# Compact air cylinder for assembly machines

**Who and why**
- Builders of small assembly machines need to push, clamp and eject parts where a normal cylinder is too long.
- We want a short, double-acting pneumatic cylinder that bolts to the brackets they already have.

**Goals**
- Push at least 250 N and pull at least 200 N at 6 bar, after friction.
- Travel at least 35 mm.
- Carry 1 kg at 0.4 m/s and stop it at both ends without outside help.
- Take 15 N sideways at the rod tip, fully out.
- Run 5 million double strokes without greasing.

**Limits**
- Body at most 90 mm long between bracket faces.
- At most 45 mm wide with switches fitted, as cylinders stand side by side. Air connections on one face, clear of the neighbours.
- At most 400 g.

**Must fit**
- Brackets at either end: four M5 class 8.8 bolts on a 26 mm square, reaching 12 mm past the bracket face. The rear bracket also has a central 6 mm spigot, 2.5 mm long.
- Rod fittings with an M10 x 1.25 female thread. They need 10 mm of thread, plus a means of locking them.
- M5 push-in air fittings.
- Customers' T-shaped magnetic switches, 5 mm wide at the neck, 6.7 mm at the foot and 4.7 mm deep, reporting both ends of travel.

**Conditions**
- Indoors, dusty, 0 to 60 °C.
- Dry air from 1 to 10 bar. No yielding at 15 bar.

**Business**
- 20,000 a year.
- Factory cost at most €12.

## Design

**Force, and what the 26 mm square allows**

I start with the bore. At 6 bar a 20 mm bore gives 314 mm² x 0.6 = 188 N, which is too little. A 25 mm bore gives 491 mm² x 0.6 = 295 N, leaving 45 N for friction. A 32 mm bore would collide with the fixings. The bracket bolts sit 18.4 mm from the axis, and even a plain M5 thread there reaches in to 15.9 mm, inside a 16 mm bore radius. So the bore is 25 mm.

The rod must end in M10 x 1.25, so I make it 10 mm. That leaves 412 mm² on the pull side, or 247 N. A 12 mm rod would still pull enough, but its larger bush would take the space I need for an air drilling beside it.

I set the stroke at 40 mm. At 10 bar the push is 491 N, and that is my working load.

**One corner, two jobs**

The caps must be screwed to the barrel, and the brackets want M5 threads in the same corners. I could set separate cap screws further out along the diagonals. But the customer's bolts would then pull on aluminium threads at every remounting. Four long studs through the body would still need a threaded fitting at each end, and would add steel along the middle of the barrel.

I choose eight short hollow screws. Outside, each has an M8 x 1 thread into the barrel. Inside, it has an M5 thread for the bracket bolt, which enters through a 6 mm hexagon socket. The M5 thread starts 4.7 mm below the cap's face, so a bolt reaching 12 mm engages 7.3 mm.

A fully tightened M5 class 8.8 bolt pulls about 6.2 kN. The screw's thinnest ring is 6.77 mm outside and 5 mm inside, 16.4 mm², so it sees 380 MPa. I use hardened boron steel, class 10.9, which yields at about 940 MPa. That leaves about 560 MPa for the screw's own tightening, whose torque is still to be set. At 160,000 a year it is cold headed and thread rolled, then drilled and tapped.

**A body that hides its switches**

A switch laid on a plain 40 mm body on both sides would make it 49.4 mm wide. I sink the switches into T-slots, 5.3 mm at the mouth, 7 mm inside and 5 mm deep, on three sides. The fourth side carries both ports on a raised strip.

Milling three slots per barrel would eat into the €12, so the barrel is an extrusion in 6063-T6 and the slots come from the die. A steel barrel of this shape would weigh about 355 g against 122 g and break the mass limit. Under a slot 2.5 mm of wall remains, and 1.9 mm beside a tapped hole. At 15 bar the hoop stress there is 1.5 x 12.5 / 1.9 = 10 MPa. The bore is honed, then anodised, for the seals to run on.

The caps are sawn from solid 6061-T6 extrusion with the same outline, so the slots run out through both ends. Die-cast caps would need the same seats machined afterwards, with a risk of pores opening into them.

**Centring the rod and closing the joint**

A 1.5 mm rim on each end of the barrel, 27.44 mm across, enters a 27.5 mm channel in the cap. Under it 0.75 mm is left for a 1 mm O-ring, a 25% squeeze that doesn't depend on centring. The front rim and the bore are cut in one clamping, as are the cap's channel and bush seat.

The front cap's length is a stack: 1.8 mm of bumper seat, 6 mm of bush, 0.8 mm of web, 2.7 mm of seal groove and a 1.2 mm lip, 12.5 mm in all. The port sits 8 mm from the end. A 5 mm hole carried inward there would break into the O-ring channel, so the port steps down to a 2.5 mm drilling. In front, a 2 mm drilling then leads past the bush into the bore. The rear cap has a recess for the piston nut, and the port drilling opens into it.

**Side load on a short piston**

Fully out, the rod tip is 75 mm from the middle of the bush, and the piston's guide is only 12.1 mm behind it. So 15 N at the tip becomes 15 x 87.3 / 12.1 = 108 N on the bush and 93 N on the guide. A bought PTFE-lined bush sees 108 / (10 x 5.6) = 1.9 MPa. A turned acetal ring on the piston sees 1.3 MPa. The ring has 0.04 mm of radial play in all, so it bears before the rod can wedge in the bush.

The switches need a ring magnet, and a closed ring can't pass over the flanges of a one-piece piston. I split the piston into two 6061-T6 halves, turned from bar. The front half's hub carries the magnet; the rear half has a cup over it, and the guide ring runs on the cup's outside. An M6 nut at 3 Nm, about 2.5 kN, clamps both against a shoulder on the rod. The pressure there is 2,500 / 23.4 mm² = 107 MPa, or at most 138 MPa with the 736 N push at 15 bar. 6061-T6 carries that, as it yields at about 240 MPa.

Two nitrile U-cups sit back to back. A single squeezed O-ring would be shorter, but it drags at full squeeze even at 1 bar, where I have only 49 N out and 41 N back. The rod seal is a polyurethane U-cup with a wiper against dust. The rod is 303 stainless, ground and polished.

**Stopping**

Adjustable air cushions would absorb more. But 6 mm of cushion at each end would add 12 mm to the body, and the extra seals and needles cost money that about 0.1 J a stop doesn't justify. I use a moulded polyurethane bumper in each cap. It stands 0.8 mm above the cap's stop face, so an overload ends metal to metal and the seal lips touch nothing. Four notches let air out across the piston face; otherwise a seated piston would start on only part of its area.

**Assembly**

The bush, rod seal, bumper and O-ring go into the front cap, and the rear cap gets its bumper and O-ring. I slide the front cap over the rod's stem, so that no outer thread or flat crosses the seal. Then I stack the piston and tighten its nut with threadlocker. The greased barrel slides over the piston; a 15° cone, 25.8 mm at its mouth, gathers the seals. Front screws, rear cap and rear screws follow, and a thin M10 x 1.25 nut goes on the rod to lock the fitting.

**Check against the brief**

- Push and pull: 295 and 247 N before friction. I estimate 9 N of seal drag, so both should be met; to be tested.
- Travel: met, 40 mm.
- 1 kg at 0.4 m/s: about 0.09 J with the rod and piston. To be tested on the bumpers.
- Side load: met for strength, as the bush can bear over 100 MPa and acetal yields at about 60 MPa. Wear isn't shown: it must be worked out for both, and the life test run with 15 N on the tip. The short guide lets the tip wander about 0.3 mm each way.
- 5 million double strokes: to be tested.
- Length: met, 79.5 mm. Width: met, 40 mm with switches sunk and ports on one face, and 41.5 mm the other way, over the port strip.
- Mass: met. The sizes add up to about 330 g; the nominal specification figure is 310 g.
- Brackets, spigot and M5 fittings: met. The spigot hole is 6 mm across and 3 mm deep.
- Switches: they fit the slots; that they report both ends of travel is to be tested.
- Rod fittings: met. The thread is 18.1 mm long including its tip chamfer, so 11.9 mm of full thread remains beyond a 5 mm lock nut.
- 0 to 60 °C and dust: the materials suit the range; the wiper is to be tested.
- 1 bar start: to be tested with the drag.
- 15 bar: met by calculation. The barrel's rim, 0.8 mm thick at its tip, sees 1.5 x 12.9 / 0.82 = 24 MPa even without the cap's support. The rear cap's floor, 2 mm thick over a 16 mm recess, sees at most 1.24 x 1.5 x 8² / 2² = 30 MPa. The barrel's 6063-T6 yields at about 170 MPa, the cap's 6061-T6 at 240 MPa.
- €12: not costed, so open until all pieces and the assembly work are priced. The extruded slots, plain bumpers and bought bush, magnet, nuts and O-rings serve it. The caps are the risk: on a separate lathe and mill each takes several clampings.

Three more weak spots remain. Only 0.5 mm of metal separates a cap's channel from its screw holes, so tolerances that keep this wall whole must be set before release. The barrel's thin rims need careful handling before assembly. The rear rim is cut in a second clamping, but it centres a cap that guides nothing.

design.py (build123d, millimetres) builds the pieces and their assembly, and ends with product, the parts list, where each made piece names the folder of its shop programs. Its other words: bodies: what moves as one, the first standing still; joins: how the copies of a body hold; joints: a tree, each at 0 in the pose drawn; holds_by: the pair that keeps a setting, or hand, or load; stops: copies that meet at the end of a range; order: each copy with the way it comes from, and how far; show: about six seconds of the product at work; comes_out: pulls right out; yearly: how many are made in a year; spec: the ratings, loads, sizes and flows of such a product.

FILE: design.py
"""Compact double-acting air cylinder, 25 mm bore and 40 mm stroke, with the rod fully out."""
from math import tan, radians

from build123d import *


BORE, STROKE = 25, 40

# Section of barrel and caps; the ports look along +y of the piece
SIDE, CORNER_R, EDGE_R = 40, 7, 0.4
STRIP_W, STRIP_H = 20, 1.5
SLOT_MOUTH, SLOT_DEPTH = 5.3, 5
SLOT_W, SLOT_LIP = 7, 1.3  # T-slot for standard magnetic switches
SLOT_ANGLES = (0, 180, 270)
BOLT_SQUARE = 26  # ISO 21287 mounting pattern for a 25 mm bore

# Barrel
BARREL_L = 54.5
RIM_D, RIM_L, RIM_PLAY = 27.5, 1.5, 0.06  # a rim at each end centres the cap and presses its O-ring
LEAD_D, LEAD_ANGLE = 25.8, 15  # lead-in for the piston seals
TAPPED_L = 12

# Caps: z = 0 is the joint face and +z points away from the barrel
CAP_L, BREAK = 12.5, 0.2
POCKET_D, POCKET_DEPTH, POCKET_EDGE = 13.5, 7, 10.7
SCREW_HOLE = 8.2  # close, so that the slots of cap and barrel line up
PORT_D, PORT_PITCH, PORT_FROM_END = 5, 0.8, 8  # M5 port for push-in fittings
PORT_THREAD_L, PORT_DRILL_L, FEED_L = 5, 6.5, 14.2
FEED_D, AIR_D, AIR_R = 2.5, 2, 7.9  # air drillings
CHANNEL_W, RING_GAP = 1.6, 0.75  # channel for the barrel's rim, and what is left under it for the O-ring
FACE_Z = 0.4  # the face inside the channel, which stops the piston if a bumper is overloaded
SEAT_D, SEAT_Z, CATCH_D, CATCH_W = 21.8, 1.8, 22.5, 0.8  # bumper seat and its undercut
RECESS_D, RECESS_Z = 16, 7.5  # room for the piston nut
CENTRING_D, CENTRING_L = 6, 3  # centring hole for a mounting flange
BUSH_D, BUSH_L, BUSH_GRIP = 12, 6, 0.04  # ISO 3547 wrapped bush, with its bore as pressed in
ROD_HOLE = 10.4
GLAND_D, GLAND_W, LIP_D, LIP_L = 15, 2.7, 12.6, 1.2  # rod seal groove

# Cap screws, class 10.9, so that they bear a fully tightened mounting bolt
HEAD_D, HEAD_L, HEAD_R = 12.5, 6.8, 0.5
SCREW_D, SCREW_PITCH, SCREW_L, RUN_OUT = 8, 1, 15, 2
SOCKET_AF, SOCKET_L = 6, 4.5
MOUNT_D, MOUNT_PITCH, MOUNT_L = 5, 0.8, 12  # M5 mounting thread

# Piston halves: z = 0 is the face that meets the bumper
FLANGE_D, FLANGE_L = 23, 1
GROOVE_D, GROOVE_W = 19, 3.5  # the groove of a standard 25 x 19 x 3.25 pneumatic U-cup
LAND_D, LAND_L = 24.5, 0.8
VEE = 1
MAGNET_D, MAGNET_BORE, MAGNET_L, MAGNET_PLAY = 20, 12, 2, 0.2
GUIDE_BORE, GUIDE_L, GUIDE_PLAY, GUIDE_GAP = 22, 3, 0.04, 1.5
END_PLAY = 0.1  # of magnet and guide ring, so that the nut clamps the hub alone

# Seals and bumpers, at their free sizes; rod seal and bumpers are 95 Shore A
CORD = 1
PISTON_SEAL_L, ROD_SEAL_L, WIPER_L = 3.25, 2.5, 1
LIP_T, LIP_SQUEEZE, LIP_BEVEL, HEEL_PLAY = 0.8, 0.3, 0.3, 0.2
BORE_SQUEEZE = 0.2  # the piston seal's outer lip, which grows when the seal is stretched on
BUMPER_BORE, BEAD_L = 18, 0.7
NOTCH_W, NOTCH_DEPTH, NOTCHES = 2, 0.7, 4

# Piston rod: z = 0 is the shoulder that carries the piston
ROD_D, ROD_PLAY, ROD_PITCH = 10, 0.04, 1.25  # M10 x 1.25 end for rod eyes and clevises
COLLAR_OUT, THREAD_L, TIP = 5.5, 22, 1.2
COLLAR_D, COLLAR_L, FLATS_AF, FLATS_L = 9.7, 5, 8, 7
NECK_D, NECK_L, NECK_ANGLE = 8.2, 3, 25
SHOULDER_D = 8.8  # start of the lead-in for the rod seal
STEM_D, STEM_PITCH, STEM_L, STEM_TIP, STEM_RUN_OUT = 6, 1, 20.5, 0.7, 1.5
STEM_FIT_D, STEM_FIT_L, STEM_PLAY, STEM_LEAD = 6.5, 11.3, 0.03, 0.4  # seat of the piston
LOCK_AF, LOCK_L, LOCK_FACE, LOCK_FROM_TIP = 17, 5, 15.6, 11.5  # DIN 439 thin nut
NUT_AF, NUT_L = 10, 5.2  # plain ISO 4032 M6 nut with threadlocker, tightened to 3 Nm (2.5 kN)
FLATS_TURN, LOCK_TURN = 20, 5

# Sizes that follow
TOP = SIDE / 2 + STRIP_H
PORT_Z = CAP_L - PORT_FROM_END
GLAND_Z = CAP_L - LIP_L - GLAND_W
CORE_D = SCREW_D - SCREW_PITCH
SHANK_D = SCREW_D - 0.65 * SCREW_PITCH
CHANNEL_BORE, CHANNEL_Z = RIM_D - 2 * CHANNEL_W, RIM_L + RING_GAP
CAP_RING_BORE = RIM_D - 2 * CORD
BUSH_Z = SEAT_Z + BUSH_L
GUIDE_D, STEP_D = BORE - GUIDE_PLAY, GUIDE_BORE - GUIDE_PLAY
HEEL_Z = FLANGE_L + GROOVE_W
DISC_L = HEEL_Z + LAND_L
HUB_D, HALF_L = MAGNET_BORE - MAGNET_PLAY, DISC_L + MAGNET_L + END_PLAY
CUP_D, GUIDE_HALF_L = MAGNET_D + MAGNET_PLAY, DISC_L + GUIDE_L
PISTON_L = HALF_L + GUIDE_HALF_L - MAGNET_L
STAND_OFF = (BARREL_L - STROKE - PISTON_L) / 2  # from a joint face to the top of its bumper
BUMPER_L = STAND_OFF + SEAT_Z
COLLAR_Z = STAND_OFF + CAP_L + STROKE + COLLAR_OUT
ROD_L = COLLAR_Z + THREAD_L
CONE_L = (COLLAR_D - NECK_D) / 2 / tan(radians(NECK_ANGLE))
ROD_LEAD_L = (ROD_D - ROD_PLAY - SHOULDER_D) / 2 / tan(radians(LEAD_ANGLE))
LOCK_BACK = THREAD_L - LOCK_FROM_TIP - LOCK_L - CONE_L / 2
THREAD_Z = COLLAR_Z + NECK_L + (ROD_D - NECK_D) / 2
CORNERS = [(i * BOLT_SQUARE / 2, j * BOLT_SQUARE / 2) for i, j in ((1, 1), (-1, 1), (-1, -1), (1, -1))]
UP = (Align.CENTER, Align.CENTER, Align.MIN)
DOWN = (Align.CENTER, Align.CENTER, Align.MAX)


def section():
    """The extruded outline that barrel and caps share."""
    with BuildSketch() as outline:
        RectangleRounded(SIDE, SIDE, CORNER_R)
        with Locations((0, SIDE / 2)):
            Rectangle(STRIP_W, 2 * STRIP_H)
        for angle in SLOT_ANGLES:
            with Locations(Rot(Z=angle) * Pos(SIDE / 2 - SLOT_DEPTH, 0)):
                Rectangle(SLOT_DEPTH, SLOT_MOUTH, align=(Align.MIN, Align.CENTER), mode=Mode.SUBTRACT)
                Rectangle(SLOT_DEPTH - SLOT_LIP, SLOT_W, align=(Align.MIN, Align.CENTER), mode=Mode.SUBTRACT)
        fillet([v for v in outline.vertices() if min(abs(v.X), abs(v.Y)) <= STRIP_W / 2], EDGE_R)
    return outline.sketch


def half_section(*points):
    """A closed (radius, z) outline, ready to revolve about z."""
    with BuildSketch(Plane.XZ) as outline:
        with BuildLine():
            Polyline(*points, close=True)
        make_face()
    return outline.sketch


def rims(part, d, z):
    """The circular edges of diameter d at height z."""
    circles = part.edges().filter_by(GeomType.CIRCLE)
    return [e for e in circles if abs(2 * e.radius - d) < 0.01 and abs(e.arc_center.Z - z) < 0.01]


def make_barrel():
    with BuildPart() as barrel:
        extrude(section(), amount=BARREL_L / 2, both=True)
        Cylinder((RIM_D - RIM_PLAY) / 2, BARREL_L + 2 * RIM_L)
        Hole(BORE / 2)
        with Locations(*CORNERS):
            Hole(CORE_D / 2)
        for end in (Plane.XY.offset(BARREL_L / 2), Plane.YX.offset(BARREL_L / 2)):
            with Locations(end):
                with Locations((0, 0, RIM_L)):
                    CounterSinkHole(BORE / 2, LEAD_D / 2, BARREL_L / 2, 2 * LEAD_ANGLE)
                with Locations(*CORNERS):
                    Hole(SCREW_D / 2, TAPPED_L)
    return barrel.part


def drilling(d, depth):
    """A drilled hole with its 140 degree point, from z = 0 down."""
    with BuildPart() as hole:
        revolve(half_section((0, 0), (d / 2, 0), (d / 2, -depth), (0, -depth - d / 2 * tan(radians(20)))))
    return hole.part


def cap_body():
    """What both caps share: O-ring channel, bumper seat, screw pockets and port."""
    with BuildPart() as cap:
        extrude(section(), amount=CAP_L)
        with BuildSketch():
            Circle(RIM_D / 2)
            Circle(CHANNEL_BORE / 2, mode=Mode.SUBTRACT)
        extrude(amount=CHANNEL_Z, mode=Mode.SUBTRACT)
        Cylinder(RIM_D / 2, FACE_Z, align=UP, mode=Mode.SUBTRACT)
        chamfer(rims(cap, RIM_D, 0), BREAK)
        with Locations((0, 0, SEAT_Z)):
            Cylinder(SEAT_D / 2, SEAT_Z, align=DOWN, mode=Mode.SUBTRACT)
            Cylinder(CATCH_D / 2, CATCH_W, align=DOWN, mode=Mode.SUBTRACT)
        with BuildSketch(Plane.XY.offset(CAP_L)):
            with Locations(*CORNERS):
                Circle(POCKET_D / 2)
            with GridLocations(SIDE, SIDE, 2, 2):
                Rectangle(SIDE - 2 * POCKET_EDGE, SIDE - 2 * POCKET_EDGE)
        extrude(amount=-POCKET_DEPTH, mode=Mode.SUBTRACT)
        with Locations(*CORNERS):
            Hole(SCREW_HOLE / 2)
        with Locations(Plane((0, TOP, PORT_Z), z_dir=(0, 1, 0))):
            CounterSinkHole(PORT_D / 2, PORT_D / 2 + BREAK, PORT_THREAD_L, 90)
            add(drilling(PORT_D - PORT_PITCH, PORT_DRILL_L), mode=Mode.SUBTRACT)
            add(drilling(FEED_D, FEED_L), mode=Mode.SUBTRACT)
    return cap.part


def make_front_cap():
    with BuildPart() as cap:
        add(cap_body())
        Hole(ROD_HOLE / 2)
        Cylinder(BUSH_D / 2, BUSH_Z, align=UP, mode=Mode.SUBTRACT)
        chamfer(rims(cap, BUSH_D, SEAT_Z), BREAK)
        with Locations((0, 0, GLAND_Z)):
            Cylinder(GLAND_D / 2, GLAND_W, align=UP, mode=Mode.SUBTRACT)
            Cylinder(LIP_D / 2, GLAND_W + LIP_L, align=UP, mode=Mode.SUBTRACT)
        chamfer(rims(cap, LIP_D, CAP_L), BREAK)
        # the air passes beside the bush into the bore
        with Locations(Plane((0, AIR_R, 0), z_dir=(0, 0, -1))):
            add(drilling(AIR_D, PORT_Z), mode=Mode.SUBTRACT)
    return cap.part


def make_rear_cap():
    with BuildPart() as cap:
        add(cap_body())
        Cylinder(RECESS_D / 2, RECESS_Z, align=UP, mode=Mode.SUBTRACT)
        with Locations((0, 0, CAP_L)):
            Hole(CENTRING_D / 2, CENTRING_L)
    return cap.part


def make_cap_screw():
    """Hollow screw; z = 0 is the underside of its head."""
    with BuildPart() as screw:
        Cylinder(HEAD_D / 2, HEAD_L, align=UP)
        fillet(screw.edges().filter_by(GeomType.CIRCLE), HEAD_R)
        Cylinder(SHANK_D / 2, SCREW_L, align=DOWN)
        fillet(rims(screw, SHANK_D, 0), EDGE_R)
        with Locations((0, 0, -RUN_OUT)):
            Cylinder(SCREW_D / 2, SCREW_L - RUN_OUT, align=DOWN)
        chamfer(rims(screw, SCREW_D, -SCREW_L), SCREW_PITCH / 2)
        with BuildSketch(Plane.XY.offset(HEAD_L)):
            RegularPolygon(SOCKET_AF / 2, 6, major_radius=False)
        extrude(amount=-SOCKET_L, mode=Mode.SUBTRACT)
        Hole((MOUNT_D - MOUNT_PITCH) / 2)
        with Locations((0, 0, HEAD_L - SOCKET_L)):
            Hole(MOUNT_D / 2, MOUNT_L)
    return screw.part


def make_piston_rod():
    stem, rod, neck = STEM_D / 2, ROD_D / 2, NECK_D / 2
    seat = (STEM_FIT_D - STEM_PLAY) / 2
    with BuildPart() as piston_rod:
        revolve(half_section(
            (0, -STEM_L), (stem - STEM_TIP, -STEM_L), (stem, STEM_TIP - STEM_L),
            (stem, -STEM_FIT_L), (seat, STEM_LEAD - STEM_FIT_L), (seat, 0),
            (SHOULDER_D / 2, 0), (rod - ROD_PLAY / 2, ROD_LEAD_L), (rod - ROD_PLAY / 2, COLLAR_Z - COLLAR_L - BREAK),
            (COLLAR_D / 2, COLLAR_Z - COLLAR_L), (COLLAR_D / 2, COLLAR_Z),
            (neck, COLLAR_Z + CONE_L), (neck, COLLAR_Z + NECK_L),
            (rod, THREAD_Z), (rod, ROD_L - TIP), (rod - TIP, ROD_L), (0, ROD_L)))
        with BuildSketch(Plane.XY.offset(COLLAR_Z - COLLAR_L)):
            with PolarLocations(FLATS_AF / 2, 2):
                Rectangle(ROD_D, ROD_D, align=(Align.MIN, Align.CENTER))
        extrude(amount=FLATS_L, mode=Mode.SUBTRACT)
    return piston_rod.part


def piston_disc():
    """What both piston halves share: flange, seal groove and land."""
    with BuildPart() as disc:
        Cylinder(FLANGE_D / 2, FLANGE_L, align=UP)
        Cylinder(GROOVE_D / 2, HEEL_Z, align=UP)
        with Locations((0, 0, HEEL_Z)):
            Cylinder(LAND_D / 2, LAND_L, align=UP)
        Hole(STEM_FIT_D / 2)
        chamfer(rims(disc, STEM_FIT_D, 0), BREAK)
    return disc.part


def make_piston_half():
    """The front half, whose hub carries the magnet."""
    with BuildPart() as half:
        add(piston_disc())
        with Locations((0, 0, DISC_L)):
            Cylinder(HUB_D / 2, HALF_L - DISC_L, align=UP)
        Hole(STEM_FIT_D / 2)
        chamfer(rims(half, STEM_FIT_D, HALF_L), VEE)  # the two halves' chamfers squeeze the O-ring onto the stem
        chamfer(rims(half, HUB_D, HALF_L), BREAK)
    return half.part


def make_guide_half():
    """The rear half: a cup over the magnet, whose outside is the guide ring's seat."""
    with BuildPart() as half:
        add(piston_disc())
        with Locations((0, 0, DISC_L)):
            Cylinder(STEP_D / 2, GUIDE_L, align=UP)
        with Locations((0, 0, GUIDE_HALF_L)):
            CounterBoreHole(STEM_FIT_D / 2, CUP_D / 2, MAGNET_L)
        chamfer(rims(half, STEM_FIT_D, GUIDE_HALF_L - MAGNET_L), VEE)
        chamfer(rims(half, CUP_D, GUIDE_HALF_L) + rims(half, STEP_D, GUIDE_HALF_L), BREAK)
    return half.part


def make_guide_ring():
    with BuildPart() as ring:
        with BuildSketch():
            Circle(GUIDE_D / 2)
            Circle(GUIDE_BORE / 2, mode=Mode.SUBTRACT)
            Rectangle(GUIDE_D, GUIDE_GAP, align=(Align.MIN, Align.CENTER), mode=Mode.SUBTRACT)
        extrude(amount=GUIDE_L)
    return ring.part


def make_piston_seal():
    """U-cup with its heel on z = 0."""
    inner, outer, top = GROOVE_D / 2 - LIP_SQUEEZE, BORE / 2 + BORE_SQUEEZE, PISTON_SEAL_L
    middle, root, heel = (inner + outer) / 2, GROOVE_D / 2, BORE / 2 - HEEL_PLAY
    with BuildPart() as seal:
        revolve(half_section(
            (root, 0), (heel, 0), (heel, top / 2), (outer, top - LIP_BEVEL), (outer - LIP_BEVEL / 2, top),
            (outer - LIP_T, top), (middle + LIP_BEVEL, top / 2), (middle - LIP_BEVEL, top / 2),
            (inner + LIP_T, top), (inner + LIP_BEVEL / 2, top), (inner, top - LIP_BEVEL), (root, top / 2)))
    return seal.part


def make_rod_seal():
    """U-cup with its heel on z = 0, clear of rod and groove, and its lips toward -z; the wiper stands on the heel."""
    inner, outer, end = ROD_D / 2 - LIP_SQUEEZE, GLAND_D / 2 + LIP_SQUEEZE, -ROD_SEAL_L
    middle, relief, heel = (inner + outer) / 2, ROD_D / 2 + HEEL_PLAY, GLAND_D / 2 - HEEL_PLAY
    with BuildPart() as seal:
        revolve(half_section(
            (LIP_D / 2 - HEEL_PLAY, 0), (heel, 0), (heel, end / 2), (outer, end + LIP_BEVEL),
            (outer - LIP_BEVEL / 2, end), (outer - LIP_T, end),
            (middle + LIP_BEVEL, end / 2), (middle - LIP_BEVEL, end / 2), (inner + LIP_T, end),
            (inner + LIP_BEVEL / 2, end), (inner, end + LIP_BEVEL), (relief, end / 2), (relief, 0),
            (inner, WIPER_L), (inner + LIP_T, WIPER_L)))
    return seal.part


def make_bumper():
    with BuildPart() as bumper:
        Cylinder(SEAT_D / 2, BUMPER_L, align=UP)
        Cylinder(CATCH_D / 2, BEAD_L, align=UP)
        Hole(BUMPER_BORE / 2)
        # notches let the air reach the whole piston face
        with BuildSketch(Plane.XY.offset(BUMPER_L)):
            with PolarLocations(SEAT_D / 2, NOTCHES, start_angle=45):
                Rectangle(SEAT_D / 2, NOTCH_W)
        extrude(amount=-NOTCH_DEPTH, mode=Mode.SUBTRACT)
    return bumper.part


def make_ring(d, bore, length):
    """The bought bush and magnet."""
    with BuildPart() as ring:
        Cylinder(d / 2, length, align=UP)
        Hole(bore / 2)
        chamfer(ring.edges().filter_by(GeomType.CIRCLE), BREAK)
    return ring.part


def make_o_ring(bore):
    with BuildPart() as ring:
        Torus((bore + CORD) / 2, CORD / 2)
    return ring.part


def make_nut(d, across_flats, length, face_d):
    face, drop = face_d / 2, face_d / 2 * tan(radians(30))
    with BuildPart() as nut:
        with BuildSketch():
            RegularPolygon(across_flats / 2, 6, major_radius=False)
        extrude(amount=length)
        # 30 degree chamfers on both faces
        revolve(half_section((face, 0), (2 * face, 0), (2 * face, drop)), mode=Mode.SUBTRACT)
        revolve(half_section((face, length), (2 * face, length), (2 * face, length - drop)), mode=Mode.SUBTRACT)
        Hole(d / 2)
        chamfer(rims(nut, d, 0) + rims(nut, d, length), BREAK)
    return nut.part


def forward(x):
    """A place on the cylinder's axis, with the piece's z toward the rod end and its y up."""
    return Plane((x, 0, SIDE / 2), x_dir=(0, 1, 0), z_dir=(1, 0, 0)).location


def backward(x):
    return forward(x) * Rot(Y=180)


JOINT_X = BARREL_L / 2
END_X = JOINT_X + CAP_L
SHOULDER_X = JOINT_X - STAND_OFF
LOCK_X = SHOULDER_X + ROD_L - LOCK_FROM_TIP

if __name__ == "__main__":
    screw, piston_seal, bumper = make_cap_screw(), make_piston_seal(), make_bumper()
    cap_o_ring = make_o_ring(CAP_RING_BORE)
    ends = (forward(JOINT_X), backward(-JOINT_X))
    front, rear = backward(SHOULDER_X), forward(SHOULDER_X - PISTON_L)
    assembly = Compound(children=[
        forward(0) * make_barrel(),  # Barrel-1
        ends[0] * make_front_cap(),  # Front cap-1
        ends[1] * make_rear_cap(),  # Rear cap-1
        *[end * Pos(x, y, CAP_L - POCKET_DEPTH) * screw for end in ends for x, y in CORNERS],  # Cap screw
        *[end * Pos(Z=RIM_L + RING_GAP / 2) * cap_o_ring for end in ends],  # Cap O-ring
        *[end * Pos(Z=SEAT_Z) * Rot(Y=180) * bumper for end in ends],  # Bumper
        ends[0] * Pos(Z=SEAT_Z) * make_ring(BUSH_D + BUSH_GRIP, ROD_D, BUSH_L),  # Rod bush-1
        forward(END_X - LIP_L) * make_rod_seal(),  # Rod seal-1
        forward(SHOULDER_X) * Rot(Z=FLATS_TURN) * make_piston_rod(),  # Piston rod-1
        front * make_piston_half(),  # Piston half-1
        rear * make_guide_half(),  # Guide half-1
        *[face * Pos(Z=HEEL_Z) * Rot(Y=180) * piston_seal for face in (front, rear)],  # Piston seal
        front * Pos(Z=HALF_L) * make_o_ring(STEM_FIT_D),  # Piston O-ring-1
        front * Pos(Z=DISC_L) * make_ring(MAGNET_D, MAGNET_BORE, MAGNET_L),  # Ring magnet-1
        rear * Pos(Z=DISC_L) * make_guide_ring(),  # Guide ring-1
        rear * Rot(Y=180) * make_nut(STEM_D, NUT_AF, NUT_L, NUT_AF),  # Piston nut-1
        backward(LOCK_X) * Rot(Z=-LOCK_TURN) * make_nut(ROD_D, LOCK_AF, LOCK_L, LOCK_FACE),  # Lock nut-1
    ])


def thread(male, d, pitch, start, end, at=(0, 0)):
    return {"male": male, "d": d, "pitch": pitch, "from": [*at, start], "to": [*at, end]}


def put(*copies, side, travel=30):
    """An assembly step along the axis: side 1 comes from the rod end, side -1 from the rear."""
    return {"put": list(copies), "from": [side, 0, 0], "travel": travel}


def air_path(x, far_end, near_end):
    """From a port to the middle of the barrel: open with the piston at the far end, and shut off by it at the near end."""
    return {"of": "air", "bar": 10, "in": [x, 0, SIDE / 2 + TOP - 1], "out": [0, 0, SIDE / 2 + AIR_R],
            "open": {"stroke.slide": far_end}, "shut": {"stroke.slide": near_end}, "bore": 1.5}


AXIS = {"at": [0, 0, SIDE / 2], "axis": [1, 0, 0]}
product = {
    "name": "Compact double-acting air cylinder, 25 mm bore, 40 mm stroke",
    "yearly": 20000,

    "pieces": {
        "Barrel": {"folder": "barrel", "material": "aluminium 6063-T6", "finish": "anodised aluminium",
                   "threads": [thread(False, SCREW_D, SCREW_PITCH, s * JOINT_X, s * (JOINT_X - TAPPED_L), at)
                               for s in (1, -1) for at in CORNERS]},
        "Front cap": {"folder": "front_cap", "material": "aluminium 6061-T6", "finish": "anodised aluminium"},
        "Rear cap": {"folder": "rear_cap", "material": "aluminium 6061-T6", "finish": "anodised aluminium"},
        "Cap screw": {"folder": "cap_screw", "material": "bolt steel 23MnB4", "finish": "zinc steel",
                      "threads": [thread(True, SCREW_D, SCREW_PITCH, -RUN_OUT, -SCREW_L)]},
        "Piston rod": {"folder": "piston_rod", "material": "stainless steel 303", "finish": "stainless steel",
                       "threads": [thread(True, ROD_D, ROD_PITCH, THREAD_Z, ROD_L),
                                   thread(True, STEM_D, STEM_PITCH, -STEM_FIT_L - STEM_RUN_OUT, -STEM_L)]},
        "Piston half": {"folder": "piston_half", "material": "aluminium 6061-T6", "finish": "aluminium"},
        "Guide half": {"folder": "guide_half", "material": "aluminium 6061-T6", "finish": "aluminium"},
        "Guide ring": {"folder": "guide_ring", "material": "acetal (POM)", "finish": "white plastic"},
        "Piston seal": {"folder": "piston_seal", "material": "rubber NBR", "finish": "black rubber"},
        "Rod seal": {"folder": "rod_seal", "material": "TPU", "finish": "dark grey plastic"},
        "Bumper": {"folder": "bumper", "material": "TPU", "finish": "dark grey plastic"},
        "Cap O-ring": {"bought": f"ORING {CAP_RING_BORE}x{CORD}", "material": "rubber NBR"},
        "Piston O-ring": {"bought": f"ORING {STEM_FIT_D}x{CORD}", "material": "rubber NBR"},
        "Rod bush": {"bought": "wrapped plain bush ISO 3547, 10 x 12 x 6, PTFE-lined steel",
                     "material": "steel", "finish": "steel", "grams": 1.5},
        "Ring magnet": {"bought": "ring magnet 20 x 12 x 2, bonded neodymium, magnetised axially",
                        "material": "bonded neodymium", "finish": "dark grey paint", "grams": 2.4},
        "Piston nut": {"bought": "ISO4032 M6", "finish": "zinc steel"},
        "Lock nut": {"bought": "thin hexagon nut DIN 439 M10 x 1.25, 17 across flats, yellow zinc", "material": "steel",
                     "finish": "yellow zinc steel", "grams": 6.6, "threads": [thread(False, ROD_D, ROD_PITCH, 0, LOCK_L)]},
    },
    "bodies": {
        "housing": ["Barrel-1"],
        "rod": ["Piston rod-1", "Piston half-1", "Guide half-1", "Piston seal-1", "Piston seal-2", "Piston O-ring-1",
                "Ring magnet-1", "Guide ring-1", "Piston nut-1"],
        "nut": ["Lock nut-1"],
    },
    "joins": [["Rod bush-1", "Front cap-1", "press"], ["Rod seal-1", "Front cap-1", "snap"],
              ["Bumper-1", "Front cap-1", "snap"], ["Bumper-2", "Rear cap-1", "snap"]],
    "joints": [
        {"name": "stroke", "type": "turn-slide", "on": "housing", "moves": "rod", **AXIS,
         "range": [-STROKE, 0], "holds_by": "load"},
        {"name": "lock", "type": "screw", "on": "rod", "moves": "nut", **AXIS, "pitch": ROD_PITCH,
         "range": [360 * travel / ROD_PITCH for travel in (-LOCK_BACK, LOCK_FROM_TIP + LOCK_L)], "comes_out": True}],
    "stops": [{"joint": "stroke.slide", "at": 0, "between": ["Piston half-1", "Bumper-1"]},
              {"joint": "stroke.slide", "at": -STROKE, "between": ["Guide half-1", "Bumper-2"]}],
    "order": [
        {"group": "front end", "steps": [
            {"put": ["Front cap-1"]}, put("Rod bush-1", side=-1), put("Rod seal-1", side=1),
            put("Bumper-1", "Cap O-ring-1", side=-1)]},
        {"group": "rear end", "steps": [{"put": ["Rear cap-1"]}, put("Bumper-2", "Cap O-ring-2", side=1)]},
        {"group": "front half", "steps": [{"put": ["Piston half-1"]}, put("Piston seal-1", side=1)]},
        {"group": "rear half", "steps": [
            {"put": ["Guide half-1"]}, put("Piston seal-2", side=-1), put("Guide ring-1", side=1)]},
        {"put": ["Piston rod-1"]},
        put("@front end", side=-1, travel=40),  # over the stem, so that no thread or flat passes seal and bush
        put("@front half", side=-1), put("Piston O-ring-1", side=-1), put("Ring magnet-1", side=-1),
        put("@rear half", side=-1), put("Piston nut-1", side=-1),
        put("Barrel-1", side=-1),
        put(*[f"Cap screw-{n}" for n in (1, 2, 3, 4)], side=1),
        put("@rear end", side=-1),
        put(*[f"Cap screw-{n}" for n in (5, 6, 7, 8)], side=-1),
        put("Lock nut-1", side=1),
    ],
    "show": [{"move": {"stroke.slide": position}, "seconds": 1.5} for position in (-STROKE, 0, -STROKE, 0)],
    "spec": {
        "size": [2 * END_X + STROKE + COLLAR_OUT + THREAD_L, SIDE, SIDE + STRIP_H],
        "grams": 310,
        "mates": [["Piston rod-1", "M10x1.25"], ["Front cap-1", "M5"], ["Rear cap-1", "M5"], ["Cap screw-1", "M5"]],
        "work": [{"drive": "stroke.slide", "by": "fluid", "out": "stroke.slide", "travel": STROKE, "newtons": 250, "rated": 295}],
        "loads": [{"in": "Barrel-1", "bar": 10}, {"joint": "stroke.slide", "newtons": 491}],
        "flows": [air_path(PORT_FROM_END - END_X, 0, -STROKE), air_path(END_X - PORT_FROM_END, -STROKE, 0)],
    },
}
